Hello,

We supply primary schools by catalogue, and teachers of 9 to 11 year olds keep asking us for a programmable robot car that pupils can build themselves. We would sell it as a class kit of ten cars, 500 kits a year, so 5,000 cars. Our parts cost should stay under £12 a car, tooling included.

Pupils write the code on a classroom computer and load it through a USB Micro-B lead, whose plug takes up to 35 N to push home. The car runs on three AA cells (IEC LR6, 4.5 V in all). Schools wire things up with crocodile leads, and we want every connection that pupils make to be made that way. The working parts should be in plain view.

It should drive forwards and backwards, turn on the spot, climb a 10 degree ramp and carry a 50 g toy figure. Each car must weigh no more than 300 g with its cells, as one teacher carries the whole kit. Each one is stored in a classroom tray that measures 280 by 375 mm inside and 75 mm deep.

Children will hold the wheels while the motors run, and will clip leads across the battery. Neither may damage the car, and nothing they touch may get hot enough to hurt. The cars are used indoors, then sit on a shelf for months between projects. Schools must be able to replace whatever wears without coming back to us for a special part.

Regards,
Head of product, classroom technology

**Design reasoning**

**What the ramp and the spot turn ask for**

The hardest steady load is the ramp. At the weight limit, with the toy aboard, the car is 350 g, and 0.35 kg × 9.81 × sin 10° is 0.60 N. On a 20 mm wheel radius shared by two driven wheels, that is 6.0 mN m each. I allow another 2 to 3 mN m for dry bearings and rolling, an estimate to be tested, so each wheel should get about 9 mN m for a short climb.

Turning on the spot rules out a steered front axle with one motor. Two motors, each driving one rear wheel, do it without any steering linkage. The front then needs a castor or a plain axle that skids. A castor is one more special part. A plain axle uses the same wheels and dowel as the rear, so I take that and keep weight off it. The cells, 69 g, go 42 mm behind the rear axle line. Even with a third of 350 g on the front and a friction of 0.3, the front wheels, fixed to one rod and 168 mm from the turning centre, resist with 0.34 N × 168 mm = 57 N mm. The rear wheels, gripping with 0.34 N each and 278 mm apart, give 95 N mm.

**A deck that pupils can tape and tie things to**

Everything hangs on one flat deck, 250 by 250 mm. Plywood 4 mm thick would work, but at this outline it weighs about 121 g, two fifths of the allowance. Fluted polypropylene of the same thickness, with 0.5 mm skins and ribs, has the plastic of a 1.5 mm solid sheet: about 46,600 mm² × 1.5 mm × 0.905 g/cm³ = 63 g. The flutes run fore and aft, because the deck spans 160 mm between the axles. It is routed from extruded sheet, which needs no tool of its own at 5,000 a year. A 40 by 60 mm slot lets the drives through, and 26 holes of 4 mm take cable ties.

The flutes do little to stiffen the deck between the rear wheels, so a bar of 8 mm square beech, 250 mm long and 11.5 g, runs across under it, just behind the slot. A tight tie near each end hangs it from the deck. Suppose a 300 g car rests wholly on the bar's middle, 2.94 N on the 234 mm between the ties, and months of creep halve the beech's stiffness to 5,000 N/mm². With 8⁴ / 12 = 341 mm⁴ the bar then sags 2.94 × 234³ / (48 × 5,000 × 341) = 0.46 mm. A length of the 5 mm axle dowel would sag 5 mm.

**Axles from dowel and drinking straws**

The axles are 5 mm beech dowel, 111 mm in front and two of 141 mm behind. They turn in paper drinking straws of 5.5 mm bore, stuck to foam tape under the deck. Moulded bearing blocks would need a mould, and pupils would have to line them up in pairs. A straw 120 mm long lines itself up: 0.5 mm of play over that length lets the rod tilt by only 0.24 degrees. Two loose ties round each straw catch it if the tape lets go. Each axle floats 2 mm endwise between its hubs. The rear rods stand 4 mm apart at the middle, and still 2 mm apart if both float inwards.

Every rod ends 0.5 mm inside its wheel's face. Rounder lengths of 140 and 160 mm would stand 14 and 18.5 mm outside the wheels, where a spinning rod could catch a child's hair or poke an eye. The tapers are 1.5 mm long, since 4 mm ones would take 2.5 mm of the 5.5 mm that each wheel's hub grips.

The wheels are 40 mm across. A 30 mm wheel would put the driven pulley's rim on the floor. With 40 mm the band clears the floor by 4.5 mm.

**The drive that may be held by hand**

A small 3 V brushed motor, 21 by 25 mm, costs little and gives about 1.4 mN m in steady work. Coupled straight to a wheel it would not climb. A gearbox motor would, but it costs more, hides the works, and takes the shock in its teeth when a child grabs the wheel. A rubber band on two vee pulleys suits a motor that a pupil sticks down by hand, since a millimetre of error only changes the stretch.

With the middle of the band's thickness as the working diameter on both pulleys, the ratio is 29.7 / 6.2 = 4.8. That gives 1.4 × 4.8 = 6.7 mN m at the axle for steady work. The motor driver limits each motor to 0.2 V / 0.15 Ω = 1.33 A. Less 0.3 A idling current, at 1.95 mN m an ampere, that is 2.0 mN m, or 9.6 at the axle.

The band is a 120 mm loop on a path of 133 mm, which gives a tension of about 0.34 N. It slips at 0.34 × 29.7 = 10.1 mN m. That is only 5% above the current limit, on an estimated stiffness of the rubber, so which of the two a held wheel meets first has to be measured. A wheel forced round by hand against its motor slips the band. There is no tensioner. The front hole of each motor tie lies 3 mm further out than the foot needs, so a mount can be stuck down further forward, which takes up 4.5 mm of a stretched loop.

The motors lie above the deck, 30 mm ahead of the rear axles and 24 mm above them, with their shafts facing over the slot. Each slides endwise into a nylon C-clip on a foam pad, and a tight tie runs over the clip's lips and through the deck.

**Boards made for crocodile clips**

The controller is a 31 by 46 mm board with a USB socket at the front and six pads down each side. Each pad has a 3.6 mm hole and a notch in the board's edge that guides the jaws. Two layers of foam tape lift the board 2 mm, so that the lower jaw goes underneath. The USB plug's 35 N acts on 12 × 43 mm of tape under the board: 35 / 516 = 0.07 MPa in shear.

The cells lie across the car in an open tray, bolted to a second board that stands out beyond one end. The ledge is 10.8 mm deep. A clip pushed right home reaches about as far, so at worst its nose touches the tray's plastic wall. Under the ledge are a resettable fuse, a guard against reversed cells and a current-limited load switch, for the day someone clips plus to minus. A slide switch on top is the only stop.

Six crocodile leads join the boards and motors. Their spare length is coiled on the deck and tied in three places. The cells give a nominal 4.5 V, so the motors are pulsed at two thirds of full power or less.

**What gets a mould**

The wheel serves all four corners, so its mould makes 20,000 a year. Both pulleys and the motor mount run at 10,000 each and the tray at 5,000. Those five moulds carry the shapes that must be accurate. Press-fit bores have crush ribs, since dowel varies in size. The tray's contact strips are stamped brass. Motors, bands, straws, ties, tape, leads, rivets and springs are bought.

**Building and mending**

Tape goes under the deck first. Each axle is made up with its straw and hubs, stuck on and loosely tied. The bar is tied on next. The motors follow, then the bands, which pass between the rod ends. The battery box arrives riveted and soldered. It goes on over a spacer cut from deck sheet, then the controller, then the leads, and the cells last. A school can buy bands, straws, dowel, square strip, ties, tape and leads from ordinary stock.

**Check against the brief**

- Storage tray, 375 by 280 by 75 mm: met. The car is 287 mm over the wheels, 289 with both floated out, by 250 mm, and 65 mm high over the motor ties.
- 300 g: to be weighed on the first cars. The pieces add up to about 265 g, and the leads' wire adds some 15 g, so I expect 280 g.
- Turning on the spot: to be tested; the sum above leaves margin.
- 10 degree ramp with a 50 g toy: to be tested. About 9 mN m is needed against a limit of 9.6, and above the 6.7 for steady work, so climbs must be short; how long the schools' ramps are has still to be asked. A band that slackens by 12% slips at 8.9 mN m, too soon for the climb, and its mount must then go forward. Grip of the hard wheels is another doubt. So is the nose, which may lift on an uphill start without the toy: the balance point has to be worked out, and up to 20 g added at the nose if need be, as the slot keeps the battery box from moving forward. The toy should ride ahead of the rear axles, since the cells already hang behind them.
- AA cells, 4.5 V and crocodile leads: met. The Micro-B socket stands at the controller's front edge.
- Forwards and backwards: met, with a full bridge for each motor.
- Working parts in plain view: met for the drives, controller and cells; the axles show from below, and the battery board is mostly hidden. The buyer has yet to say whether that will do.
- USB plug force: to be tested on the tape.
- Held wheels and shorted battery: limited by the driver, band and load switch; to be tested. Missed at the tray's bare contacts, which a clip over its end wall can reach, ahead of the fuse and load switch. They need an insulating cover, which isn't in the model yet. How hot the load switch gets in a lasting short at the pads must be worked out too.
- Nothing hot: missed when wheels are held for long, until the motor cut-off is set. With both motors blocked, I expect the driver chip to cut out only when it is too hot to touch. Each blocked motor also turns up to 1.33² × 0.9 Ω = 1.6 W into heat in a small can, and may get too hot as well. So the controller's fixed code reads each motor's current at the driver's shunt. It cuts off a motor that draws a heavy current for too long, whatever the pupil's program says, and lets it cool. That current and both times have to be found with the wheels held, and will also limit climbs.
- Months on the shelf: to be tested with the cells left in. I estimate that without the bar the deck would creep down 4 to 5 mm, about all the band's floor clearance. The bar itself sags about 0.5 mm by the sum above. What the ties, and the sheet between bar and axles, add to that has to be measured under load. Until then the cells must come out for storage.
- Repair by the school: met for bands, ties, tape and leads; to be tested for straws, dowel and motors, since a hub must come off and go back on ribs that are already crushed; missed for a sagged deck, which is a special part. The bar is there to prevent that, and the shelf test has to show that it does.
- £12: not costed. The parts and all tooling must be priced before release. The fluted deck, dowel, straws, rubber bands and single wheel mould serve it.

Moves are set by power and time alone, with no sensors, so distances will vary as the cells run down. Whether that suits the lessons is an open question to the buyer.

The model that follows doesn't have the cover for the battery contacts or the settings of the motor cut-off. Both hold up its release, since shorted cells or a hot chip or motor could hurt a child.

design.py (build123d, millimetres) builds the pieces and their assembly, and ends with product, the parts list, where each made piece names the folder of its shop programs. Its other words: bodies: what moves as one, the first standing still; joins: how the copies of a body hold; joints: a tree, each at 0 in the pose drawn; flexible: thin and springy; couples: gears, screws, belts and cables; rolls: how it runs on the floor; springs: their two ends; cables: drawn only; order: each copy with the way it comes from, and how far; show: about six seconds of the product at work; set: formed after fitting; along: threaded on before the wire is fixed; in_place: wound, tied or threaded where it sits; carries: the load of its use; yearly: how many are made in a year; spec: the ratings, loads, sizes and flows of such a product; drives: what moves each axis. Part 1 of 2:

FILE: design.py
"""A fluted deck on three dowel axles, two band drives, a controller and three AA cells.

x runs across the car (+x is its left side), y from the nose to the tail, z up from the floor.
"""
from math import acos, atan2, cos, degrees, hypot, pi, radians, sin, sqrt, tan

from build123d import *


# ---- Axes
SIDES = (1, -1)  # left, right
FRONT_Y, MOTOR_Y, REAR_Y = 20, 150, 180
WHEEL_D = 40
AXLE_Z, MOTOR_Z = WHEEL_D / 2, 44
PRESS, BORE_RELIEF = 0.2, 0.3  # a hub's crush ribs stand this much under its shaft's size, and its bore this much over
DOWEL_RIBS, SHAFT_RIBS = (6, 0.6), (4, 0.3)  # number and width
DRAFT, FINE_DRAFT, SHUT_DRAFT, ROOT_R = 1, 0.5, 3, 0.4

# ---- Deck: fluted polypropylene, flutes fore and aft
DECK_L, DECK_W, SHEET, FLUTE_PITCH = 250, 250, 4, 3
SKIN = 0.5  # skins and ribs, thicker than in sign board
NOSE_W, NOSE_L, NOSE_CUT, SHOULDER_Y, TAIL_CUT = 72, 35, 10, 95, 40
SLOT_W, SLOT_L, SLOT_Y, SLOT_R = 40, 60, 167, 1.5  # round corners
TIE_HOLE = 4
BAR_W, BAR_Y = 8, 203  # a square bar across under the deck, just behind the slot

# ---- Axles, straw bearings and foam tape
DOWEL_D, FRONT_ROD, REAR_ROD, TAPER_L, TIP_D = 5, 111, 141, 1.5, 4.2  # every rod ends just inside its wheel's face, and tapers only beyond the hub
FRONT_STRAW, REAR_STRAW = 95, 120
STRAW_BORE, STRAW_WALL = 5.5, 0.5  # a stock drinking straw of spiral-wound paper
STRAW_R = STRAW_BORE / 2 + STRAW_WALL
STRAW_IN_SLOT, AXLE_FLOAT, ROD_PAST_PULLEY = 5, 2, 5
HUB_GAP = AXLE_FLOAT / 2  # each axle is drawn in the middle of its float
STRAW_X = SLOT_W / 2 - STRAW_IN_SLOT
TAPE_W, TAPE_T, FRONT_TAPE, SHORT_TAPE = 12, 1, 70, 44  # the front strip is trimmed to the nose
REAR_TAPE = (DECK_W - SLOT_W) / 2
BEDDED = 0.25  # a straw is pressed this far into its tape
UNDER_Z = AXLE_Z + STRAW_R - BEDDED + TAPE_T
DECK_Z = UNDER_Z + SHEET

# ---- Wheel: z runs outward from the open rim
WHEEL_W, WHEEL_WALL, WHEEL_CROWN, WHEEL_EDGE = 9, 1.5, 0.4, 1.5
DISH_R, DISH_DEPTH = 10.8, 5
HUB_R, HUB_IN, HUB_OUT, LEAD_IN = 4.2, 1.5, 7, 0.4
FRONT_WHEEL_X = FRONT_STRAW / 2 + HUB_GAP - HUB_IN
REAR_WHEEL_X = STRAW_X + REAR_STRAW + HUB_GAP - HUB_IN

# ---- Band drive: z runs outward from the middle of the groove
BAND_W, BAND_T, BAND_LOOP, BAND_MODULUS = 1.5, 1.2, 120, 1.8  # the loop unstretched; MPa
GROOVE_ANGLE, GROOVE_UNDER, WEDGED = 22, 0.6, 0.05  # the band bears on the vee's flanks, clear of its floor
PULLEY_D, PULLEY_RIDE, PULLEY_W, PULLEY_RIM, PULLEY_WEB = 30, 28.5, 4.4, 23.5, 1.6
PULLEY_HUB_IN, PULLEY_HUB_OUT = 3, 4
WEB_HOLE, WEB_HOLE_R, WEB_HOLES = 3, 8, 4  # their number
SMALL_D, SMALL_RIDE, SMALL_HUB, SMALL_HUB_OUT, SMALL_LEAD_IN = 7, 5, 5, 7.5, 0.3
BAND_X = STRAW_X - HUB_GAP - PULLEY_HUB_OUT
ROD_X = BAND_X - PULLEY_HUB_IN - ROD_PAST_PULLEY
RATIO = (PULLEY_RIDE + BAND_T) / (SMALL_RIDE + BAND_T)
CENTRES, RIDE_STEP = hypot(REAR_Y - MOTOR_Y, MOTOR_Z - AXLE_Z), (PULLEY_RIDE - SMALL_RIDE) / 2
BAND_FITTED = 2 * CENTRES + pi * (PULLEY_RIDE + SMALL_RIDE) / 2 + RIDE_STEP ** 2 / CENTRES
BAND_TENSION = BAND_MODULUS * BAND_W * BAND_T * (BAND_FITTED - BAND_LOOP) / (BAND_LOOP + pi * BAND_T)  # N
SLIP_TORQUE = BAND_TENSION * (PULLEY_RIDE + BAND_T) / 1000  # N m at the axle: wedged, the band grips until its slack side is unloaded

# ---- Motor: z runs outward from the can's front face
MOTOR_D, MOTOR_L, CAN_L, CAN_WALL, STEP_D, STEP_L = 21, 25, 22.8, 0.5, 17.5, 2
NOSE_BOSS_D, NOSE_BOSS_L, CAP_BOSS_D, CAP_BOSS_L = 6, 1.5, 7, 2
FACE_HOLE, FACE_HOLE_R, CRIMP_W, CRIMP_DEPTH = 1.8, 5.5, 2.5, 1.1
SHAFT_D, SHAFT_OUT, CAN_GAP = 2, 8.1, 1.5
TAB_R, TAB_W, TAB_T, TAB_L = 7.3, 2.8, 0.3, 5  # inside the clips' jaws
CAP_PLUG, CAP_WALL, BUSH_D, BUSH_L, BUSH_PLAY, END_FLOAT = 3.3, 1, 5, 2.5, 0.04, 0.1
MAGNET_T, MAGNET_L, MAGNET_ARC, AIR_GAP = 2.9, 13, 130, 0.4
CORE_Z, CORE_L, CORE_HUB, POLE_W, SHOE_T, SHOE_ARC, POLES = 10, 9, 4.4, 2.2, 1.1, 100, 3
COIL_IN, COIL_OUT, COIL_T, COLLAR_D, COLLAR_L = 2.5, 4.8, 1.7, 3.6, 1
COMMUTATOR_D, COMMUTATOR_Z, COMMUTATOR_L, SEGMENT_GAP = 4, 17.5, 5, 0.3
SLIT_ANGLE = 90  # from a pole: a slit passes a brush just as that pole faces a magnet, so the motor runs alike both ways
BRUSH_Z, BRUSH_W, BRUSH_T = 20, 1.6, 0.15
CAN_BORE_R = MOTOR_D / 2 - CAN_WALL
CORE_R = CAN_BORE_R - MAGNET_T - AIR_GAP
REAR_BUSH_Z = MOTOR_L - CAP_WALL
MOTOR_X = BAND_X + SMALL_HUB_OUT + CAN_GAP + NOSE_BOSS_L
MOTOR_VOLTS, MOTOR_TORQUE, MOTOR_STALL, MOTOR_RPM, IDLE_RPM, IDLE_AMPS = 3, 0.0014, 0.0064, 11500, 14700, 0.3  # torques in N m; of a like motor
MOTOR_K = MOTOR_VOLTS / (IDLE_RPM * pi / 30)  # N m for each ampere
MOTOR_OHMS = MOTOR_VOLTS * MOTOR_K / MOTOR_STALL
CHOP_VOLTS, SENSE_OHMS, RAIL_AMPS = 0.2, 0.15, 2.5  # the driver chops a motor's current at this drop over its shunt
LIMIT_AMPS = CHOP_VOLTS / SENSE_OHMS
LIMIT_TORQUE = (LIMIT_AMPS - IDLE_AMPS) * MOTOR_K
VOLTS, DUTY, SOURCE_OHMS, BRIDGE_OHMS = 4.5, 2 / 3, 0.65, 0.4  # the source is the cells with their guards and leads
FREE_VOLTS = DUTY * (VOLTS - 2 * DUTY * IDLE_AMPS * SOURCE_OHMS) - IDLE_AMPS * (MOTOR_OHMS + BRIDGE_OHMS + SENSE_OHMS)
TOP_SPEED = min(degrees(FREE_VOLTS / MOTOR_K), MOTOR_RPM * 6) / RATIO  # degrees a second at the axle

# ---- Motor mount: a C-clip on a foot, about the motor's axis; the tie over its lips draws it shut
MOUNT_X, MOUNT_L, MOUNT_WALL, MOUNT_GRIP, MOUNT_DRAFT = 34.5, 24, 1.6, 0.15, 0.7
FOOT_W, FOOT_T, FOOT_BLEND = 34, 1.6, 0.8
FOOT_RELIEF = 10  # the clip stands on two legs with this channel between them
MOUTH_ANGLE, LIP_X, LIP_Y = 41, 9.6, 15.2
FOOT_Y = DECK_Z + TAPE_T - MOTOR_Z

# ---- Cable ties
TIE_W, TIE_T, HEAD_W, HEAD_L, HEAD_H, TIE_STUB = 2.5, 1, 4.4, 4, 3.4, 1.5
ARCH_R, ARCH_Z = 6.4, 4.8  # the loose bow of a bearing tie, above the axle
FRONT_TIE_X, INNER_TIE_X, OUTER_TIE_X, STRAW_HOLE_Y = 27, 27, 117, 6.5
MOTOR_TIE_X, TAKE_UP = 33, 3  # a mount can be stuck down this much further forward, to tighten a band that has stretched
TIE_BEND, HOLE_OUT = 0.2, 1.5  # a tight tie's inner radius at a hole's edge, and the hole's centre beyond the strap's inner face
LEAD_D = 2.3
LEAD_PITCH = LEAD_D + 0.1
LEFT_TIE, RIGHT_TIE, TAIL_TIE = (104, 106, -118), (-102, 99, -68), (103, 212, -68)  # x, y and heading of each tied bundle
NARROW_SPAN, WIDE_SPAN = 3 * LEAD_PITCH, 4 * LEAD_PITCH  # between a lead tie's legs, for two and for three leads abreast
STRAW_TIES = [(side * x, y) for x, y in ((FRONT_TIE_X, FRONT_Y), (INNER_TIE_X, REAR_Y), (OUTER_TIE_X, REAR_Y)) for side in (1, -1)]
TIE_HOLES = [
    *[(x, y + way * STRAW_HOLE_Y) for x, y in STRAW_TIES for way in (1, -1)],
    *[(side * OUTER_TIE_X, BAR_Y + way * (BAR_W / 2 + HOLE_OUT)) for side in SIDES for way in (1, -1)],
    *[(side * MOTOR_TIE_X, MOTOR_Y + y) for side in SIDES for y in (FOOT_W / 2 + HOLE_OUT, -FOOT_W / 2 - HOLE_OUT - TAKE_UP)],
    *[(x + way * (span / 2 + HOLE_OUT) * sin(radians(heading)), y - way * (span / 2 + HOLE_OUT) * cos(radians(heading)))
      for (x, y, heading), span in ((LEFT_TIE, WIDE_SPAN), (RIGHT_TIE, NARROW_SPAN), (TAIL_TIE, NARROW_SPAN)) for way in (1, -1)]]

# ---- Boards with crocodile pads
PCB_T, PCB_R = 1.6, 2
PAD_HOLE, PAD_EDGE, NOTCH_W, NOTCH_DEPTH, NOTCH_R = 3.6, 4.5, 4.6, 0.8, 0.6
WIRE_HOLE, WIRE_HOLE_IN, WIRE_HOLE_ASIDE = 0.8, 3, 1.3  # a small hole for soldered wires beside each pad
CRUMBLE_W, CRUMBLE_L, CRUMBLE_Y = 31, 46, 70.5
STUB_X, STUB_W, STUB_L = 8, 3.5, 1.2  # what is left of the tabs that held the board in its panel
CRUMBLE_Z = DECK_Z + 2 * TAPE_T
CRUMBLE_TAPE_Y = CRUMBLE_Y - 2  # its front end stands 1 ahead of the board's
PAIR_PITCH, PAD_PITCH = 14.8, 7
CRUMBLE_PAD_X = CRUMBLE_W / 2 - PAD_EDGE
CRUMBLE_PADS = [k * PAIR_PITCH + way * PAD_PITCH / 2 for k in (-1, 0, 1) for way in (-1, 1)]  # plus, minus, two signals, motor plus, motor minus
DRIVER_W, DRIVER_H, DRIVER_Y = 4, 0.8, 15.2  # the motor driver, WQFN-16
USB_W, USB_L, USB_H, USB_WALL, USB_OUT = 7.5, 5, 2.5, 0.3, 1  # the Micro-B socket; its mouth stands this far ahead of the board, level with the tape
USB_TONGUE_W, USB_TONGUE_T, USB_TONGUE_IN = 3.6, 0.6, 1
GUARD_L, GUARD_W, GUARD_H, GUARD_AT = 2.9, 1.6, 1.1, (35.7, -14.5)  # the load switch, SOT-23-5, under the battery board
LEG_W, LEG_T, LEG_L, LEG_PITCH = 0.4, 0.15, 0.6, 0.95

# ---- Battery box, about the middle of the tray's underside
BOX_Y = 222
CELL_D, CELL_L, CELL_ROOM, PIP_D, PIP_L = 14.3, 50.3, 14.7, 5.1, 1.2  # IEC LR6 (AA); the room is 0.2 over the largest cell's diameter
TRAY_L, TRAY_W, TRAY_H, TRAY_R = 58.4, 48.5, 16, 0.8
TRAY_FLOOR, END_WALL, SIDE_WALL, END_ROUND = 1.4, 1.5, 1.5, 4
FINGER_W, FINGER_Z, FINGER_SLOPE = 16, 7, 1
CURL_END, CURL_OVER, CURL_TOP, CURL_LEAD, CURL_LAND = 25, 0.85, 4.8, 0.5, 0.6  # lips curl over the cells, up to this far above their axes
DIVIDER_T, DIVIDER_L, WINDOW_W = 0.8, 12, 2.5  # dividers catch the middle cell; the floor is open under each lip
CELL_PITCH = CELL_ROOM + DIVIDER_T
SPOT_D, SPOT_DEPTH, END_SLOT = 7, 0.3, (1.2, 3.5)
EYELET_D, EYELET_WALL, EYELET_HEAD, EYELET_ROLL, EYELET_HOLE = 2, 0.3, 3.2, 0.7, 2.1  # DIN 7340, form A
STRIP_T, STRIP_W, STRIP_R, TAIL_W, TAIL_OUT, TAIL_HOLE, TAIL_SLOT = 0.3, 9, 4, 1.2, 0.7, 1.6, (1.2, 2.2)
SPRING_BASE, SPRING_TOP, SPRING_WIRE, SPRING_COILS, SPRING_FREE = 8.6, 5.2, 0.6, 3.5, 8  # it presses with 5 N; the eyelet and its anvil pass through its top
BOLT_D, BOLT_L, BOLT_HEAD, BOLT_HEAD_H, BOLT_HOLE = 2.5, 6, 5, 2.1, 2.7  # ISO 7045, M2.5
NUT_AF, NUT_H, NUT_COLLAR_D, NUT_COLLAR_H = 5, 2, 4.7, 0.75  # ISO 10511, with a nylon insert
BOLT_Y = CELL_PITCH / 2
CELL_Z = TRAY_FLOOR + CELL_D / 2
WALL_X = TRAY_L / 2 - END_WALL + (CELL_Z - TRAY_FLOOR) * tan(radians(FINE_DRAFT))  # an end wall's inner face, at the cells' axis
EYELET_GRIP = round(TRAY_L / 2 - SPOT_DEPTH - WALL_X + STRIP_T, 2)
PLUS_X = WALL_X - STRIP_T - EYELET_WALL
CURL_R = CELL_ROOM / 2
CURL_TIP = (CURL_R - CURL_OVER, CELL_Z + sqrt(CURL_R ** 2 - (CURL_R - CURL_OVER) ** 2))  # from the cell's axis, and above the underside
SPRING_L = round(WALL_X - STRIP_T + PLUS_X - CELL_L, 2)
TAIL_X = TRAY_L / 2 - END_WALL - STRIP_T / 2
BOARD_FROM, BOARD_TO = -29.5, 40
GATE_HOLE = 4  # in the board, under the middle of the tray: it takes the stub of the tray's gate
BOARD_PAD_X = BOARD_TO - PAD_EDGE
BOARD_PADS = [-3.5, 4, 12, 19.5]  # minus, minus, plus, plus
SPACER_L, SPACER_HOLE, SPACER_TAPE_X = 51, 8, 18
BOARD_Z = DECK_Z + SHEET + 2 * TAPE_T
TRAY_Z = BOARD_Z + PCB_T
CELLS = [(-CELL_PITCH, 1), (0, -1), (CELL_PITCH, 1)]  # y, and the end at which plus lies

# ---- Crocodile leads: x runs back from the teeth that grip
CLIP_NOSE, CLIP_PIVOT, CLIP_LEVER, CLIP_W, CLIP_TIP_W, CLIP_T = 2.3, 13, 23, 3.6, 1.8, 0.35
JAW_H, JAW_BACK, LEVER_RISE, TOOTH_PITCH, TOOTH_H, TOOTH_LAND, TEETH = 0.9, 2.4, 4.4, 1.6, 0.6, 0.4, 5
PIN_D, CLIP_COIL_D, BARREL_D, BARREL_X, BARREL_L = 1.2, 2.6, 3, 28, 7
BOOT_WALL = 0.55
BOOT = [(4.2, 3.2, 3.3), (10, 3.6, 4.1), (17, 4.3, 5.1), (23, 4.6, 5.8), (27, 4.1, 5), (31, 2.7, 2.9), (34, 2.05, 2.1), (37, 2.15, 2.2)]  # x, half width, half height
CLIP_REACH = CLIP_NOSE + TEETH * TOOTH_PITCH  # over a board's edge, pushed right home
BITE, TAB_BITE, CLIP_TILT, CLIP_DROOP = 2.5, 2.5, 8, 6
TIE_Z = DECK_Z + LEAD_PITCH


# ---------------------------------------------------------------- sketches

def outline(points):
    """A closed outline through (x, y) or (x, y, corner radius)."""
    with BuildSketch() as sketch:
        corners = [p[:2] for p in points]
        clockwise = sum(a[0] * b[1] - a[1] * b[0] for a, b in zip(corners, corners[1:] + corners[:1])) < 0
        Polygon(*(corners[::-1] if clockwise else corners), align=None)
        for radius in sorted({p[2] for p in points if len(p) == 3}):
            vertices = sketch.vertices()
            fillet([min(vertices, key=lambda v: hypot(v.X - p[0], v.Y - p[1])) for p in points if p[2:] == (radius,)], radius)
    return sketch.sketch


def both_sides(half):
    return half + [(-p[0], *p[1:]) for p in reversed(half)]


def both_faces(half):
    return half + [(p[0], -p[1], *p[2:]) for p in reversed(half)]


def tangent(a, b):
    """The direction of the outward normal where a strap runs anticlockwise from circle a to circle b."""
    return atan2(b[1] - a[1], b[0] - a[0]) - acos((a[2] - b[2]) / hypot(b[0] - a[0], b[1] - a[1]))


def on_circle(circle, angle, grow=0):
    return Vector(circle[0] + (circle[2] + grow) * cos(angle), circle[1] + (circle[2] + grow) * sin(angle))


def strap(circles, thickness):
    """A band drawn taut round circles (x, y, r), listed anticlockwise."""
    with BuildSketch() as sketch:
        for grow, mode in ((thickness, Mode.ADD), (0, Mode.SUBTRACT)):
            with BuildLine():
                for a, b, c in zip(circles, circles[1:] + circles[:1], circles[2:] + circles[:2]):
                    arrive, leave = tangent(a, b), tangent(b, c)
                    run = Line(on_circle(a, arrive, grow), on_circle(b, arrive, grow))
                    TangentArc(run @ 1, on_circle(b, leave, grow), tangent=run % 1)
            make_face(mode=mode)
    return sketch.sketch


def deck_corners():
    return both_sides([(NOSE_W / 2 - NOSE_CUT, 0), (NOSE_W / 2, NOSE_CUT), (NOSE_W / 2, NOSE_L), (DECK_W / 2, SHOULDER_Y),
                       (DECK_W / 2, DECK_L - TAIL_CUT), (DECK_W / 2 - TAIL_CUT, DECK_L)])


def flute_count(width):
    return 2 * int(width / 2 / FLUTE_PITCH + 0.5) + 1


def flutes(width):
    """The hollows of the sheet, seen from the front."""
    with BuildSketch(Plane.XZ) as sketch:
        with Locations((0, SHEET / 2)):
            with GridLocations(FLUTE_PITCH, 0, flute_count(width), 1):
                Rectangle(FLUTE_PITCH - SKIN, SHEET - 2 * SKIN)
    return sketch.sketch


def notched_edge(x, pads):
    """The corners of a board's edge at x, set back at each pad to guide a clip's jaws."""
    inner, outer = NOTCH_W / 2 - NOTCH_DEPTH / 2, NOTCH_W / 2 + NOTCH_DEPTH / 2
    return [p for y in pads for p in ((x, y - outer, NOTCH_R), (x - NOTCH_DEPTH, y - inner, NOTCH_R),
                                      (x - NOTCH_DEPTH, y + inner, NOTCH_R), (x, y + outer, NOTCH_R))]


def wire_holes(x, pads):
    """The small holes of pairs of pads, which lean toward each other."""
    return [(x - WIRE_HOLE_IN * (1 if x > 0 else -1), y + WIRE_HOLE_ASIDE * (-1) ** k) for k, y in enumerate(pads)]


# ---------------------------------------------------------------- chassis

def make_deck():
    with BuildPart() as deck:
        with BuildSketch():
            add(outline(deck_corners()))
            with Locations((0, SLOT_Y)):
                RectangleRounded(SLOT_W, SLOT_L, SLOT_R, mode=Mode.SUBTRACT)
            with Locations(*TIE_HOLES):
                Circle(TIE_HOLE / 2, mode=Mode.SUBTRACT)
        extrude(amount=SHEET)
        extrude(flutes(DECK_W), amount=DECK_L, dir=(0, 1, 0), mode=Mode.SUBTRACT)
    return deck.part


def make_spacer():
    """An offcut of the deck's sheet; its hole takes the battery box's nut."""
    with BuildPart() as spacer:
        with BuildSketch():
            Rectangle(SPACER_L + SKIN, SHORT_TAPE)
            with Locations((0, BOLT_Y)):
                Circle(SPACER_HOLE / 2, mode=Mode.SUBTRACT)
        extrude(amount=SHEET)
        extrude(flutes(SPACER_L - FLUTE_PITCH), amount=SHORT_TAPE, both=True, mode=Mode.SUBTRACT)
    return spacer.part


def make_bar():
    """It keeps the deck from sagging between the rear wheels; its edges are eased to the ties' bend."""
    with BuildPart() as bar:
        with BuildSketch(Plane.YZ):
            RectangleRounded(BAR_W, BAR_W, TIE_BEND)
        extrude(amount=DECK_W / 2, both=True)
    return bar.part


def make_tape(length, width=TAPE_W):
    with BuildPart() as tape:
        with BuildSketch():
            Rectangle(length, width)
        extrude(amount=TAPE_T)
    return tape.part


def make_front_tape():
    return make_tape(FRONT_TAPE)


def make_rear_tape():
    return make_tape(REAR_TAPE)


def make_short_tape():
    return make_tape(SHORT_TAPE)


def make_mount_pad():
    return make_tape(MOUNT_L, FOOT_W)


def make_straw(length):
    with BuildPart() as straw:
        with BuildSketch():
            Circle(STRAW_R)
            Circle(STRAW_BORE / 2, mode=Mode.SUBTRACT)
        extrude(amount=length)
    return straw.part


def make_front_straw():
    return make_straw(FRONT_STRAW)


def make_rear_straw():
    return make_straw(REAR_STRAW)


def make_rod(length):
    """A dowel, tapered at both ends to enter the hubs."""
    with BuildPart() as rod:
        with BuildSketch(Plane.XZ):
            add(outline([(0, 0), (TIP_D / 2, 0), (DOWEL_D / 2, TAPER_L), (DOWEL_D / 2, length - TAPER_L), (TIP_D / 2, length), (0, length)]))
        revolve(axis=Axis.Z)
    return rod.part


def make_front_axle():
    return make_rod(FRONT_ROD)


def make_half_axle():
    return make_rod(REAR_ROD)


def lean(height, angle=DRAFT):
    return height * tan(radians(angle))


def bore_wall(shaft, z0, z1, lead_in=LEAD_IN):
    """The corners of a press-fit bore from z0 to z1, with a lead-in at each end."""
    r, way = (shaft - PRESS) / 2, lead_in if z1 > z0 else -lead_in
    return [(r + lead_in, z0), (r, z0 + way), (r, z1 - way), (r + lead_in, z1)]


def between_ribs(z0, z1, shaft, count, width):
    """What is cored out of a press-fit bore to leave crush ribs, which take up the shaft's tolerance and spare the hub."""
    r = (shaft + BORE_RELIEF) / 2
    with BuildPart() as core:
        with Locations((0, 0, (z0 + z1) / 2)):
            Cone(r, r - lean(z1 - z0, FINE_DRAFT), z1 - z0)
            with PolarLocations(shaft / 2, count):
                Box(shaft / 4, width, z1 - z0, mode=Mode.SUBTRACT)
    return core.part


def make_wheel():
    """A dished shell, hollow toward the car."""
    r, floor = WHEEL_D / 2, WHEEL_W - DISH_DEPTH
    back, shoulder = floor - WHEEL_WALL, WHEEL_W - WHEEL_CROWN
    with BuildPart() as wheel:
        with BuildSketch(Plane.XZ):
            add(outline([
                (r, 0), (r - lean(shoulder), shoulder, WHEEL_EDGE), (DISH_R, WHEEL_W, 0.8),
                (DISH_R - lean(DISH_DEPTH), floor, 0.5), (HUB_R, floor, 0.5), (HUB_R - lean(HUB_OUT - floor), HUB_OUT, 0.4),
                *bore_wall(DOWEL_D, HUB_OUT, HUB_IN),
                (HUB_R - lean(back - HUB_IN), HUB_IN), (HUB_R, back, 0.4),
                (DISH_R + WHEEL_WALL - lean(DISH_DEPTH), back, 1.5), (DISH_R + WHEEL_WALL, WHEEL_W - WHEEL_WALL, 0.5),
                (r - WHEEL_WALL - lean(shoulder), shoulder - WHEEL_WALL, 0.5), (r - WHEEL_WALL, 0)]))
        revolve(axis=Axis.Z)
        add(between_ribs(HUB_IN, HUB_OUT, DOWEL_D, *DOWEL_RIBS), mode=Mode.SUBTRACT)
    return wheel.part


# ---------------------------------------------------------------- drive

def flank(ride_d, d):
    """Half the vee's width at diameter d, where the band rides at ride_d."""
    return BAND_W / 2 - WEDGED + lean((d - ride_d) / 2, GROOVE_ANGLE)


def groove(ride_d, outer_d):
    """The corners of a pulley's vee rim, from its inner face to its outer one."""
    root_d = ride_d - 2 * GROOVE_UNDER
    floor, mouth = flank(ride_d, root_d), flank(ride_d, outer_d)
    return [(outer_d / 2, -PULLEY_W / 2), (outer_d / 2, -mouth), (root_d / 2, -floor, ROOT_R),
            (root_d / 2, floor, ROOT_R), (outer_d / 2, mouth), (outer_d / 2, PULLEY_W / 2)]


def make_axle_pulley():
    face, web, rim = PULLEY_W / 2, PULLEY_WEB / 2, PULLEY_RIM / 2
    with BuildPart() as pulley:
        with BuildSketch(Plane.XZ):
            add(outline([
                *groove(PULLEY_RIDE, PULLEY_D),
                (rim + lean(face), face, 0.4), (rim, web, 0.5), (HUB_R, web, 0.5), (HUB_R - lean(PULLEY_HUB_OUT), PULLEY_HUB_OUT),
                *bore_wall(DOWEL_D, PULLEY_HUB_OUT, -PULLEY_HUB_IN),
                (HUB_R - lean(PULLEY_HUB_IN), -PULLEY_HUB_IN), (HUB_R, -web, 0.5), (rim, -web, 0.5), (rim + lean(face), -face, 0.4)]))
        revolve(axis=Axis.Z)
        add(between_ribs(-PULLEY_HUB_IN, PULLEY_HUB_OUT, DOWEL_D, *DOWEL_RIBS), mode=Mode.SUBTRACT)
        with PolarLocations(WEB_HOLE_R, WEB_HOLES, start_angle=45):
            Hole(WEB_HOLE / 2)
    return pulley.part


def make_motor_pulley():
    face = PULLEY_W / 2
    with BuildPart() as pulley:
        with BuildSketch(Plane.XZ):
            add(outline([*groove(SMALL_RIDE, SMALL_D), (SMALL_HUB / 2, face, 0.4), (SMALL_HUB / 2 - lean(SMALL_HUB_OUT - face), SMALL_HUB_OUT),
                         *bore_wall(SHAFT_D, SMALL_HUB_OUT, -face, SMALL_LEAD_IN)]))
        revolve(axis=Axis.Z)
        add(between_ribs(-face, SMALL_HUB_OUT, SHAFT_D, *SHAFT_RIBS), mode=Mode.SUBTRACT)
    return pulley.part


def make_band():
    """60 long when laid flat; drawn stretched over both pulleys."""
    with BuildPart() as band:
        extrude(strap([(0, 0, PULLEY_RIDE / 2), (MOTOR_Y - REAR_Y, MOTOR_Z - AXLE_Z, SMALL_RIDE / 2)], BAND_T), amount=BAND_W / 2, both=True)
    return band.part


def make_motor_mount():
    """Its jaws spread as the motor slides in endwise; drafted both ways from the middle."""
    bore, mouth = (MOTOR_D - MOUNT_GRIP) / 2, radians(MOUTH_ANGLE)
    middle = bore + MOUNT_WALL / 2
    with BuildPart() as mount:
        with BuildSketch() as section:
            with Locations((0, FOOT_Y + FOOT_T / 2)):
                Rectangle(FOOT_W, FOOT_T)
            with Locations((0, FOOT_Y / 2)):
                Rectangle(FOOT_RELIEF + 2 * MOUNT_WALL, -FOOT_Y)
                Rectangle(FOOT_RELIEF, -FOOT_Y, mode=Mode.SUBTRACT)
            Circle(bore + MOUNT_WALL)
            fillet([v for v in section.vertices() if abs(v.X) < bore and FOOT_Y + FOOT_T / 2 < v.Y < -bore / 2], FOOT_BLEND)
            Circle(bore, mode=Mode.SUBTRACT)
            add(outline([(0, 0), (MOTOR_D * sin(mouth), MOTOR_D * cos(mouth)), (-MOTOR_D * sin(mouth), MOTOR_D * cos(mouth))]), mode=Mode.SUBTRACT)
            for side in SIDES:
                root, tip = Vector(side * middle * sin(mouth), middle * cos(mouth)), Vector(side * LIP_X, LIP_Y)
                SlotCenterPoint((root + tip) / 2, tip, MOUNT_WALL)
        extrude(amount=MOUNT_L / 2, taper=MOUNT_DRAFT)
        mirror(about=Plane.XY)
    return mount.part


def make_motor_can():
    r, t, step, boss = MOTOR_D / 2, CAN_WALL, STEP_D / 2, NOSE_BOSS_D / 2
    with BuildPart() as can:
        with BuildSketch(Plane.XZ):
            add(outline([(BUSH_D / 2, -NOSE_BOSS_L), (boss, -NOSE_BOSS_L), (boss, 0, 0.3), (step, 0, 0.8), (step, STEP_L, 0.3), (r, STEP_L, 0.9), (r, CAN_L),
                         (r - t, CAN_L), (r - t, STEP_L + t), (step - t, STEP_L + t), (step - t, t), (BUSH_D / 2, t)]))
        revolve(axis=Axis.Z)
        with PolarLocations(FACE_HOLE_R, 2, start_angle=90):
            Cylinder(FACE_HOLE / 2, 4 * t, mode=Mode.SUBTRACT)
        with Locations((0, 0, CAN_L + t)):  # two tabs, bent into the end cap
            with PolarLocations(r - CRIMP_DEPTH, 2, start_angle=90):
                Box(CRIMP_DEPTH - t / 2, CRIMP_W, 4 * t, align=(Align.MIN, Align.CENTER, Align.CENTER))
    return can.part


def make_motor_cap():
    r, plug, boss, end = MOTOR_D / 2, CAN_L - CAP_PLUG, CAP_BOSS_D / 2, MOTOR_L + CAP_BOSS_L
    with BuildPart() as cap:
        with BuildSketch(Plane.XZ):
            add(outline([(CAN_BORE_R, plug), (CAN_BORE_R, CAN_L), (r, CAN_L), (r, MOTOR_L, 0.5), (boss, MOTOR_L), (boss, end, 0.5),
                         (SHAFT_D / 2 + 0.2, end), (SHAFT_D / 2 + 0.2, REAR_BUSH_Z + BUSH_L), (BUSH_D / 2, REAR_BUSH_Z + BUSH_L), (BUSH_D / 2, REAR_BUSH_Z),
                         (CAN_BORE_R - CAP_WALL, REAR_BUSH_Z), (CAN_BORE_R - CAP_WALL, plug)]))
        revolve(axis=Axis.Z)
        with Locations((0, 0, CAN_L + CAN_WALL)):
            with PolarLocations(r - CRIMP_DEPTH, 2, start_angle=90):
                Box(CRIMP_DEPTH, CRIMP_W + 0.5, 4 * CAN_WALL, align=(Align.MIN, Align.CENTER, Align.CENTER), mode=Mode.SUBTRACT)
        with Locations((0, 0, MOTOR_L)):
            with PolarLocations(TAB_R, 2):
                Box(TAB_T, TAB_W, 4 * CAP_WALL, mode=Mode.SUBTRACT)
    return cap.part


def make_motor_bush():
    with BuildPart() as bush:
        with BuildSketch():
            Circle(BUSH_D / 2)
            Circle((SHAFT_D + BUSH_PLAY) / 2, mode=Mode.SUBTRACT)
        extrude(amount=BUSH_L)
    return bush.part


def make_motor_magnet():
    with BuildPart() as magnet:
        with BuildSketch(Plane.XZ.rotated((0, 0, -MAGNET_ARC / 2))):
            with Locations((CAN_BORE_R - MAGNET_T / 2, CORE_Z)):
                Rectangle(MAGNET_T, MAGNET_L)
        revolve(axis=Axis.Z, revolution_arc=MAGNET_ARC)
    return magnet.part


def make_motor_brush():
    """The terminal tab, and the leaf that lies on the commutator."""
    r = COMMUTATOR_D / 2
    with BuildPart() as brush:
        with BuildSketch(Plane.YZ.offset(TAB_R)):
            add(outline([(-TAB_W / 2, BRUSH_Z), (r, BRUSH_Z), (r, BRUSH_Z + BRUSH_W), (TAB_W / 2, BRUSH_Z + BRUSH_W),
                         (TAB_W / 2, MOTOR_L + TAB_L, 0.8), (-TAB_W / 2, MOTOR_L + TAB_L, 0.8)]))
        extrude(amount=TAB_T / 2, both=True)
        with Locations((TAB_R + TAB_T / 2, r, BRUSH_Z)):
            Box(TAB_R + r, BRUSH_T, BRUSH_W, align=(Align.MAX, Align.MIN, Align.MIN))
    return brush.part


def make_motor_rotor():
    """The three-pole core; its insulated laminations, 0.5 thick, are one solid."""
    with BuildPart() as rotor:
        with BuildSketch(Plane.XY.offset(CORE_Z)):
            Circle(CORE_R)
            Circle(CORE_R - SHOE_T, mode=Mode.SUBTRACT)
            with PolarLocations(CORE_R, POLES, start_angle=180 / POLES):
                Rectangle(4 * SHOE_T, CORE_R * radians(360 / POLES - SHOE_ARC), mode=Mode.SUBTRACT)
            with PolarLocations(0, POLES):
                Rectangle(CORE_R - SHOE_T / 2, POLE_W, align=(Align.MIN, Align.CENTER))
            Circle(CORE_HUB / 2)
            Circle(SHAFT_D / 2, mode=Mode.SUBTRACT)
        extrude(amount=CORE_L / 2, both=True)
    return rotor.part


def make_motor_shaft():
    """With its two thrust collars."""
    with BuildPart() as shaft:
        with BuildSketch(Plane.XY.offset(-NOSE_BOSS_L - SHAFT_OUT)):
            Circle(SHAFT_D / 2)
        extrude(amount=SHAFT_OUT + NOSE_BOSS_L + MOTOR_L + CAP_BOSS_L)
        chamfer(shaft.edges().sort_by(Axis.Z)[0], 0.2)
        with Locations((0, 0, BUSH_L - NOSE_BOSS_L + END_FLOAT + COLLAR_L / 2), (0, 0, REAR_BUSH_Z - END_FLOAT - COLLAR_L / 2)):
            Cylinder(COLLAR_D / 2, COLLAR_L)
    return shaft.part


def make_motor_coil():
    with BuildPart() as coil:
        with BuildSketch(Plane.YZ.offset(COIL_IN)):
            with Locations((0, CORE_Z)):
                RectangleRounded(POLE_W + 2 * COIL_T, CORE_L + 2 * COIL_T, COIL_T)
                Rectangle(POLE_W, CORE_L, mode=Mode.SUBTRACT)
        extrude(amount=COIL_OUT - COIL_IN)
    return coil.part


def make_motor_commutator():
    with BuildPart() as commutator:
        with BuildSketch(Plane.XY.offset(COMMUTATOR_Z)):
            Circle(COMMUTATOR_D / 2)
            with PolarLocations(COMMUTATOR_D / 2, POLES, start_angle=SLIT_ANGLE):
                Rectangle(2 * SEGMENT_GAP, SEGMENT_GAP, mode=Mode.SUBTRACT)
        extrude(amount=COMMUTATOR_L)
        with BuildSketch(Plane.XY.offset(COMMUTATOR_Z)):  # the ring that binds the segments
            Circle(COMMUTATOR_D / 2 + COLLAR_L)
        extrude(amount=COLLAR_L)
        Hole(SHAFT_D / 2, depth=MOTOR_L)
    return commutator.part


# ---------------------------------------------------------------- cable ties

def on_straight(circles, along):
    """That far along a strap's first straight; local x points outward."""
    angle = tangent(*circles[:2])
    start, end = (on_circle(circle, angle) for circle in circles[:2])
    return Location(start + (end - start) * along, (0, 0, degrees(angle)))


def make_tie(circles, head):
    """A closed tie with its ratchet head, and the tail cut short."""
    with BuildPart() as tie:
        extrude(strap(circles, TIE_T), amount=TIE_W / 2, both=True)
        with Locations(head):
            Box(HEAD_H, HEAD_L, HEAD_W, align=(Align.MIN, Align.CENTER, Align.CENTER))
            Box(HEAD_H + TIE_STUB, TIE_T, TIE_W, align=(Align.MIN, Align.CENTER, Align.CENTER))
    return tie.part


def make_bearing_tie():
    """It only touches the straw, bows over the deck, and has its head underneath."""
    return make_tie([(0, ARCH_Z, ARCH_R), (0, 0, STRAW_R)], Rot(0, 0, -90) * Pos(STRAW_R + TIE_T / 4, 0, 0))


def through_deck(x0, x1, top, under):
    """The four corners round which a tight tie runs: down through the deck at x0, and up again at x1."""
    return [(x0 + TIE_BEND, top, TIE_BEND), (x0 + TIE_BEND, under, TIE_BEND), (x1 - TIE_BEND, under, TIE_BEND), (x1 - TIE_BEND, top, TIE_BEND)]


def make_motor_tie():
    """Drawn tight over the clip's lips and under the deck."""
    lip = MOUNT_WALL / 2
    circles = [(LIP_X, LIP_Y, lip), (-LIP_X, LIP_Y, lip), *through_deck(-FOOT_W / 2 - TAKE_UP, FOOT_W / 2, FOOT_Y + FOOT_T - TIE_BEND, UNDER_Z - MOTOR_Z + TIE_BEND)]
    return make_tie(circles, on_straight(circles, 0.85))


def make_bar_tie():
    """Drawn tight round the bar and over the deck, with its head beside the bar."""
    circles = through_deck(-BAR_W / 2, BAR_W / 2, SHEET - TIE_BEND, TIE_BEND - BAR_W)
    return make_tie(circles, on_straight(circles, 0.65))


def make_lead_tie(span=NARROW_SPAN):
    """It draws two layers of leads down onto the deck."""
    x, r = span / 2 - LEAD_PITCH, LEAD_PITCH / 2
    circles = [(x, r, r), (-x, r, r), *through_deck(-span / 2, span / 2, DECK_Z - TIE_Z, UNDER_Z - TIE_Z + TIE_BEND)]
    return make_tie(circles, on_straight(circles, 0.5))


def make_wide_lead_tie():
    return make_lead_tie(WIDE_SPAN)


# ---------------------------------------------------------------- boards

def controller_corners():
    x, y = CRUMBLE_W / 2, CRUMBLE_L / 2
    outer, inner = STUB_X + STUB_W / 2, STUB_X - STUB_W / 2
    stub = [(outer, y, NOTCH_R), (outer, y + STUB_L), (inner, y + STUB_L), (inner, y, NOTCH_R)]
    return both_sides([(x, -y, PCB_R * 0.75), *notched_edge(x, CRUMBLE_PADS), (x, y, PCB_R * 0.75), *stub])


def make_controller():
    with BuildPart() as board:
        with BuildSketch():
            add(outline(controller_corners()))
            for side in (1, -1):
                with Locations(*[(side * CRUMBLE_PAD_X, y) for y in CRUMBLE_PADS]):
                    Circle(PAD_HOLE / 2, mode=Mode.SUBTRACT)
                with Locations(*wire_holes(side * CRUMBLE_PAD_X, CRUMBLE_PADS)):
                    Circle(WIRE_HOLE / 2, mode=Mode.SUBTRACT)
        extrude(amount=PCB_T)
    return board.part


def make_motor_driver():
    with BuildPart() as chip:
        with BuildSketch():
            Rectangle(DRIVER_W, DRIVER_W)
        extrude(amount=DRIVER_H)
    return chip.part


def make_usb_socket():
    """A shell with a tongue; its mouth faces the nose."""
    sit = (Align.CENTER, Align.MIN, Align.MIN)
    with BuildPart() as socket:
        Box(USB_W, USB_L, USB_H, align=sit)
        with Locations((0, 0, USB_WALL)):
            Box(USB_W - 2 * USB_WALL, USB_L - USB_WALL, USB_H - 2 * USB_WALL, align=sit, mode=Mode.SUBTRACT)
        with Locations((0, USB_L, USB_H / 2)):
            Box(USB_TONGUE_W, USB_L - USB_TONGUE_IN, USB_TONGUE_T, align=(Align.CENTER, Align.MAX, Align.CENTER))
    return socket.part


def make_load_switch():
    with BuildPart() as chip:
        with BuildSketch():
            Rectangle(GUARD_W, GUARD_L)
        extrude(amount=GUARD_H)
        with BuildSketch():
            for side, pitch, legs in ((1, LEG_PITCH, 3), (-1, 2 * LEG_PITCH, 2)):
                with Locations((side * (GUARD_W + LEG_L) / 2, 0)):
                    with GridLocations(0, pitch, 1, legs):
                        Rectangle(LEG_L, LEG_W)
        extrude(amount=LEG_T)
    return chip.part


def battery_board_corners():
    y = TRAY_W / 2
    return [(BOARD_FROM, -y, PCB_R), (BOARD_TO, -y, PCB_R / 2), *notched_edge(BOARD_TO, BOARD_PADS), (BOARD_TO, y, PCB_R / 2), (BOARD_FROM, y, PCB_R)]


def make_battery_board():
    with BuildPart() as board:
        with BuildSketch():
            add(outline(battery_board_corners()))
            with Locations(*[(BOARD_PAD_X, y) for y in BOARD_PADS]):
                Circle(PAD_HOLE / 2, mode=Mode.SUBTRACT)
            with Locations(*wire_holes(BOARD_PAD_X, BOARD_PADS)):
                Circle(WIRE_HOLE / 2, mode=Mode.SUBTRACT)
            with Locations((TAIL_X, -CELL_PITCH), (-TAIL_X, CELL_PITCH)):
                Circle(TAIL_HOLE / 2, mode=Mode.SUBTRACT)
            with Locations((0, BOLT_Y)):
                Circle(BOLT_HOLE / 2, mode=Mode.SUBTRACT)
            Circle(GATE_HOLE / 2, mode=Mode.SUBTRACT)
        extrude(amount=PCB_T)
    return board.part


# ---------------------------------------------------------------- battery box

def windows():
    """The room under each lip, which opens through the floor; the lips of the side walls, then those of the dividers."""
    (tip_y, tip_z), top = CURL_TIP, TRAY_H + 1
    with BuildPart() as room:
        for cell_y, start, root in ((CELL_PITCH, FINGER_W / 2 - FINGER_SLOPE, FINGER_Z), (0, CURL_END - DIVIDER_L, 0)):
            with BuildPart():
                with BuildSketch(Plane.YZ):
                    with BuildLine():
                        curl = RadiusArc((cell_y + tip_y, tip_z), (cell_y + CURL_R, CELL_Z), CURL_R)
                        Polyline(curl @ 1, (cell_y + CURL_R + lean(CELL_Z, FINE_DRAFT), 0), (cell_y + CURL_R - WINDOW_W, 0),
                                 (cell_y + CURL_R - WINDOW_W + lean(tip_z, SHUT_DRAFT), tip_z), curl @ 0)
                    make_face()
                extrude(amount=TRAY_L, both=True)
                with BuildSketch(Plane.XZ):  # its ends lean in line with the lip's, so that steel shuts on steel at 3 degrees or more
                    slope = [(FINGER_SLOPE * (z - root) / (top - root), z) for z in (0, top)]
                    add(outline([(start + x, z) for x, z in slope] + [(CURL_END - x, z) for x, z in reversed(slope)]))
                extrude(amount=TRAY_W, both=True, mode=Mode.INTERSECT)
        mirror(about=Plane.XZ)
        mirror(about=Plane.YZ)
    return room.part


def make_battery_tray():
    """The cells snap in under lips on the side walls and on the dividers."""
    end, side, top = TRAY_L / 2 - END_WALL, TRAY_W / 2 - SIDE_WALL, TRAY_H + 1
    (tip_y, tip_z), lip_z = CURL_TIP, CELL_Z + CURL_TOP
    lead_in = [(tip_y - lean(tip_z - FINGER_Z), CELL_Z), (tip_y, tip_z), (tip_y + CURL_LEAD, lip_z)]
    with BuildPart() as tray:
        with BuildSketch():
            RectangleRounded(TRAY_L, TRAY_W, TRAY_R)
        extrude(amount=TRAY_H, taper=FINE_DRAFT)
        with BuildSketch(Plane.YZ):  # the end walls' round shoulders
            add(outline(both_sides([(TRAY_W / 2 + 0.5, 0), (TRAY_W / 2 - 0.3, TRAY_H, END_ROUND)])))
        extrude(amount=TRAY_L, both=True, mode=Mode.INTERSECT)
        with BuildPart(mode=Mode.SUBTRACT) as pocket:  # with the lips' tops
            with BuildSketch(Plane.YZ):
                wall = [(side, TRAY_FLOOR), (side + lean(lead_in[0][1] - TRAY_FLOOR, FINE_DRAFT), lead_in[0][1])]
                back = [(CELL_PITCH + tip_y + CURL_LEAD + CURL_LAND, lip_z), (TRAY_W / 2, tip_z - CURL_OVER), (TRAY_W / 2, top)]
                add(outline(both_sides([*wall, *[(CELL_PITCH + y, z) for y, z in lead_in], *back])))
            extrude(amount=TRAY_L, both=True)
            with BuildSketch(Plane.XZ):
                add(outline(both_sides([(end + lean(z - TRAY_FLOOR, FINE_DRAFT), z) for z in (0, 2 * top)])))
            extrude(amount=TRAY_W, both=True, mode=Mode.INTERSECT)
            fillet(pocket.edges().group_by(Axis.Z)[0], ROOT_R)
        with BuildSketch(Plane.XZ):  # a notch for a fingertip, and a slit at each end that lets the lips spring
            add(outline(both_sides([(FINGER_W / 2 - FINGER_SLOPE, FINGER_Z, 1), (FINGER_W / 2, top)])))
            ends = [(end + lean(z - TRAY_FLOOR, FINE_DRAFT), z) for z in (FINGER_Z, top)]
            for way in SIDES:
                add(outline([(way * x, *rest) for x, *rest in [(CURL_END, FINGER_Z, ROOT_R), *ends, (CURL_END - FINGER_SLOPE, top)]]))
        extrude(amount=TRAY_W, both=True, mode=Mode.SUBTRACT)
        with BuildPart():  # the dividers
            with BuildSketch(Plane.YZ):
                back = [(CURL_R + DIVIDER_T + lean(CELL_Z - z, FINE_DRAFT), z) for z in (lip_z, TRAY_FLOOR)]
                add(outline([(lead_in[0][0], TRAY_FLOOR), *lead_in[1:], *back]))
            extrude(amount=TRAY_L, both=True)
            with BuildSketch(Plane.XZ):
                start = CURL_END - DIVIDER_L
                add(outline([(start, 0), (CURL_END, 0), (CURL_END - FINGER_SLOPE, top), (start + FINGER_SLOPE, top)]))
            extrude(amount=TRAY_W, both=True, mode=Mode.INTERSECT)
            mirror(about=Plane.XZ)
            mirror(about=Plane.YZ)
        add(windows(), mode=Mode.SUBTRACT)
        with BuildSketch():
            with Locations((0, BOLT_Y)):
                Circle(BOLT_HOLE / 2)
            with Locations(*[(way * (end - TAIL_SLOT[0] / 2), -way * CELL_PITCH) for way in SIDES]):
                Rectangle(*TAIL_SLOT)
        extrude(amount=TRAY_FLOOR + ROOT_R, mode=Mode.SUBTRACT)
        for way in SIDES:
            with Locations(*[across(way, TRAY_L / 2, y, CELL_Z) for y, _ in CELLS]):
                CounterBoreHole(EYELET_HOLE / 2, SPOT_D / 2, SPOT_DEPTH, depth=END_WALL + SPOT_DEPTH)
            with BuildSketch(across(way, TRAY_L / 2, 0, CELL_Z)):
                with GridLocations(CELL_PITCH, 0, 2, 1):
                    RectangleRounded(*END_SLOT, ROOT_R)
            extrude(amount=-END_WALL - SPOT_DEPTH, mode=Mode.SUBTRACT)
    return tray.part


def make_link_strip():
    """Joins one cell's minus to the next one's plus."""
    with BuildPart() as strip:
        with BuildSketch():
            RectangleRounded(CELL_PITCH + STRIP_W, STRIP_W, STRIP_R)
            with GridLocations(CELL_PITCH, 0, 2, 1):
                Circle(EYELET_HOLE / 2, mode=Mode.SUBTRACT)
        extrude(amount=STRIP_T)
    return strip.part


def terminal_corners():
    r, tip, shoulder = STRIP_W / 2, -CELL_Z - PCB_T - TAIL_OUT, TRAY_FLOOR + 0.5 - CELL_Z
    return both_sides([(TAIL_W / 2, tip, 0.3), (TAIL_W / 2, shoulder, 0.3), (r, shoulder + r - TAIL_W / 2, 1), (r, r, STRIP_R)])


def make_terminal_strip():
    """Its tail runs through the tray's floor and is soldered in the board."""
    with BuildPart() as strip:
        with BuildSketch():
            add(outline(terminal_corners()))
            Circle(EYELET_HOLE / 2, mode=Mode.SUBTRACT)
        extrude(amount=STRIP_T)
    return strip.part


def make_contact_spring():
    """A cone of wire; its base turn curls into an eye, which the eyelet clamps."""
    wire = SPRING_WIRE / 2
    eye, base, tip = EYELET_HOLE / 2 + wire, SPRING_BASE / 2 - wire, SPRING_TOP / 2 - wire
    runs = [(0.5, eye, wire), (0.75, base, wire), (0.25, base, wire), (SPRING_COILS, tip, SPRING_L - wire), (0.25, tip, SPRING_L - wire)]  # turns, and radius and height at their end
    points, turn, r0, z0 = [(eye, 0, wire)], 0, eye, wire
    for turns, r1, z1 in runs:
        steps = round(turns * 12)
        for k in range(1, steps + 1):
            r, angle = r0 + (r1 - r0) * k / steps, 2 * pi * (turn + turns * k / steps)
            points.append((r * cos(angle), r * sin(angle), z0 + (z1 - z0) * k / steps))
        turn, r0, z0 = turn + turns, r1, z1
    with BuildPart() as spring:
        with BuildLine():
            path = Spline(points)
        with BuildSketch(Plane(path @ 0, z_dir=path % 0)):
            Circle(wire)
        sweep(path=path)
    return spring.part


def make_eyelet(grip=EYELET_GRIP):
    """As set: the flange inside the tray, the rolled rim in the spot face."""
    r, head, t = EYELET_D / 2, EYELET_HEAD / 2, EYELET_WALL
    with BuildPart() as eyelet:
        with BuildSketch(Plane.XZ):
            add(outline([(r - t, t, t), (head, t), (head, 0), (r, 0), (r, -grip), (head, -grip), (head, -grip - EYELET_ROLL, 0.4), (r - t, -grip - EYELET_ROLL, 0.4)]))
        revolve(axis=Axis.Z)
    return eyelet.part


def make_spring_eyelet():
    return make_eyelet(EYELET_GRIP + SPRING_WIRE)


def make_cell():
    r, top = CELL_D / 2, CELL_L - PIP_L
    with BuildPart() as cell:
        with BuildSketch(Plane.XZ):
            add(outline([(0, 0), (r, 0, 0.5), (r, top, 0.5), (PIP_D / 2, top), (PIP_D / 2, CELL_L), (0, CELL_L)]))
        revolve(axis=Axis.Z)
    return cell.part


def make_bolt():
    with BuildPart() as bolt:
        with BuildSketch(Plane.XZ):
            add(outline([(0, -BOLT_L), (BOLT_D / 2, -BOLT_L), (BOLT_D / 2, 0), (BOLT_HEAD / 2, 0), (BOLT_HEAD / 2, BOLT_HEAD_H, 1.3), (0, BOLT_HEAD_H)]))
        revolve(axis=Axis.Z)
        with BuildSketch(Plane.XY.offset(BOLT_HEAD_H)):
            Rectangle(BOLT_D, 0.6)
            Rectangle(0.6, BOLT_D)
        extrude(amount=-1.2, mode=Mode.SUBTRACT)
    return bolt.part


def make_nut():
    with BuildPart() as nut:
        with BuildSketch():
            RegularPolygon(NUT_AF / 2, 6, major_radius=False)
            Circle(BOLT_D / 2, mode=Mode.SUBTRACT)
        extrude(amount=NUT_H)
        with BuildSketch(Plane.XY.offset(NUT_H)):
            Circle(NUT_COLLAR_D / 2)
            Circle(BOLT_D / 2, mode=Mode.SUBTRACT)
        extrude(amount=NUT_COLLAR_H)
    return nut.part

# ---------------------------------------------------------------- crocodile leads

def make_clip(gap):
    """Two toothed channel jaws on a sprung pin, opened by gap; the lower one ends in the crimp barrel. All one solid"""
    g, land = gap / 2, TOOTH_LAND / 2
    nose_back, throat = g + TOOTH_H + JAW_H / 2, TEETH * TOOTH_PITCH
    teeth = [(-CLIP_NOSE, g), (-CLIP_NOSE + TOOTH_LAND, g), (-TOOTH_PITCH / 2, g + TOOTH_H), (-land, g), (land, g)]
    for k in range(1, TEETH):
        teeth += [((k - 0.5) * TOOTH_PITCH, g + TOOTH_H), (k * TOOTH_PITCH, g + TOOTH_H * (0.6 if k < 3 else 0.2))]
    with BuildPart() as clip:
        with BuildSketch(Plane.XZ):
            jaw = teeth + [(throat, g + TOOTH_H), (CLIP_PIVOT - 2, 0), (CLIP_PIVOT + 2, 0)]
            back = [(CLIP_PIVOT, JAW_BACK), (0, nose_back), (-CLIP_NOSE, g + JAW_H / 2)]
            add(outline(jaw + [(CLIP_LEVER, LEVER_RISE - JAW_H), (CLIP_LEVER, LEVER_RISE)] + back))
            add(outline([(x, -z) for x, z in jaw + [(CLIP_LEVER, JAW_BACK - JAW_H), (BARREL_X + 1, 0), (BARREL_X + 1, BARREL_D / 2 - CLIP_T), (CLIP_LEVER, JAW_BACK)] + back]))
        extrude(amount=CLIP_W / 2, both=True)
        plan = [(-CLIP_NOSE, CLIP_TIP_W / 2), (CLIP_PIVOT - 2, CLIP_W / 2), (CLIP_LEVER, CLIP_W / 2), (BARREL_X + 1, CLIP_TIP_W / 2)]
        extrude(outline(both_faces(plan)), amount=2 * LEVER_RISE, both=True, mode=Mode.INTERSECT)
        with BuildPart(mode=Mode.SUBTRACT):  # the channel between the cheeks
            extrude(outline(both_faces([(x, y - CLIP_T) for x, y in plan])), amount=2 * LEVER_RISE, both=True)
            with BuildSketch(Plane.XZ):
                inside = [(-TOOTH_PITCH, g + JAW_H / 2 - CLIP_T), (0, nose_back - CLIP_T), (CLIP_PIVOT, JAW_BACK - CLIP_T)]
                add(outline(inside + [(CLIP_LEVER + 0.5, LEVER_RISE - CLIP_T), (CLIP_LEVER + 0.5, CLIP_T - JAW_BACK + 0.2)] + [(x, -z) for x, z in reversed(inside)]))
            extrude(amount=CLIP_W, both=True, mode=Mode.INTERSECT)
        with BuildSketch(Plane.XZ):
            with Locations((CLIP_PIVOT, 0)):
                Circle(PIN_D / 2)
        extrude(amount=CLIP_W / 2 + CLIP_T, both=True)
        with BuildSketch(Plane.XZ):
            with Locations((CLIP_PIVOT, 0)):
                Circle(CLIP_COIL_D / 2)
        extrude(amount=CLIP_W / 2 - 2 * CLIP_T, both=True)
        with BuildSketch(Plane.YZ.offset(BARREL_X)):
            Circle(BARREL_D / 2)
        extrude(amount=BARREL_L)
    return clip.part


def make_pad_clip():
    return make_clip(PCB_T)


def make_tab_clip():
    return make_clip(TAB_T)


def make_boot():
    with BuildPart() as boot:
        for wall, past, mode in ((0, 0, Mode.ADD), (BOOT_WALL, 0.05, Mode.SUBTRACT)):
            for k, (x, half_w, half_h) in enumerate(BOOT):
                with BuildSketch(Plane.YZ.offset(x - past * (k == 0) + past * (k == len(BOOT) - 1))):
                    Ellipse(half_h - wall, half_w - wall, rotation=90)
            loft(mode=mode)
    return boot.part


# ---------------------------------------------------------------- places

def across(side, x, y, z):
    """Local z points out to that side of the car, local y up."""
    return Plane((side * x, y, z), x_dir=(0, side, 0), z_dir=(side, 0, 0)).location


def motor_at(side):
    """Both plus tabs lie to the rear. Yellow feeds the left one and green the right, so that the facing motors drive the same way."""
    return across(side, MOTOR_X, MOTOR_Y, MOTOR_Z) * Rot(0, 0, 90 - 90 * side)


def on_end_wall(side, y):
    """On the inner face of the tray's end wall, local z into the tray, leaning with the wall's draft."""
    return Pos(side * WALL_X, BOX_Y + y, TRAY_Z + CELL_Z) * Rot(0, side * FINE_DRAFT, 0) * across(-side, 0, 0, 0)


def on_pad(x, y, z, heading):
    return Pos(x, y, z + PCB_T / 2) * Rot(0, 0, heading) * Pos(BITE, 0, 0) * Rot(0, -CLIP_TILT, 0)


def on_controller(side, pad, heading):
    return on_pad(side * CRUMBLE_PAD_X, CRUMBLE_Y + CRUMBLE_PADS[pad], CRUMBLE_Z, heading)


def on_tab(side, way, heading):
    return Pos(side * (MOTOR_X + MOTOR_L + TAB_BITE), MOTOR_Y + way * TAB_R, MOTOR_Z) * Rot(0, 0, heading) * Rot(0, CLIP_DROOP, 0) * Rot(90, 0, 0)


def on_bundle(tie):
    """Local z runs along the tied leads, local y up."""
    x, y, heading = tie
    return Pos(x, y, TIE_Z) * Rot(0, 0, heading) * across(1, 0, 0, 0)


# Red, black, left yellow, left green, right yellow, right green
CONTROLLER_CLIPS = [on_controller(1, 0, 3), on_controller(1, 1, 8.5), on_controller(1, 4, 2), on_controller(1, 5, 7.5), on_controller(-1, 4, 189), on_controller(-1, 5, 183.5)]
BATTERY_CLIPS = [on_pad(BOARD_PAD_X, BOX_Y + BOARD_PADS[2], BOARD_Z, -2), on_pad(BOARD_PAD_X, BOX_Y + BOARD_PADS[0], BOARD_Z, 2)]
MOTOR_CLIPS = [on_tab(1, 1, 2), on_tab(1, -1, -2), on_tab(-1, -1, 180), on_tab(-1, 1, 182)]
FIRST_CLIPS = BATTERY_CLIPS + MOTOR_CLIPS


def in_tie(tie, column, layer):
    """A lead's place in a tie: columns count to the left of its heading, layer 1 lies on layer -1."""
    place = on_bundle(tie)
    return ((place * Pos(column * LEAD_PITCH, layer * LEAD_PITCH / 2, 0)).position, Plane(place).z_dir)


def lead(k, colour, *way):
    """Lead k, from its first clip to the controller; way: (x, y, height over the deck) or a place in a tie."""
    def tail(clip, sign):
        return [((clip * Pos(x, 0, 0)).position, Plane(clip).x_dir * sign) for x in (BARREL_X + BARREL_L, BOOT[-1][0] + 2)][::sign]
    stops = tail(FIRST_CLIPS[k], 1) + [p if len(p) == 2 else (Vector(p[0], p[1], DECK_Z + p[2]), None) for p in way] + tail(CONTROLLER_CLIPS[k], -1)
    through = []
    for i, (point, direction) in enumerate(stops):
        if direction is None:
            before, after = point - stops[i - 1][0], stops[i + 1][0] - point
            direction = (before.normalized() * after.length + after.normalized() * before.length).normalized()
        through.append(["chassis", [round(v, 2) for v in point], [round(v, 3) for v in direction]])
    return {"d": LEAD_D, "finish": colour, "through": through}


RED, BLACK, YELLOW, GREEN = "#c8283c plastic", "#1c1c20 plastic", "#f5c518 plastic", "#2a8070 plastic"
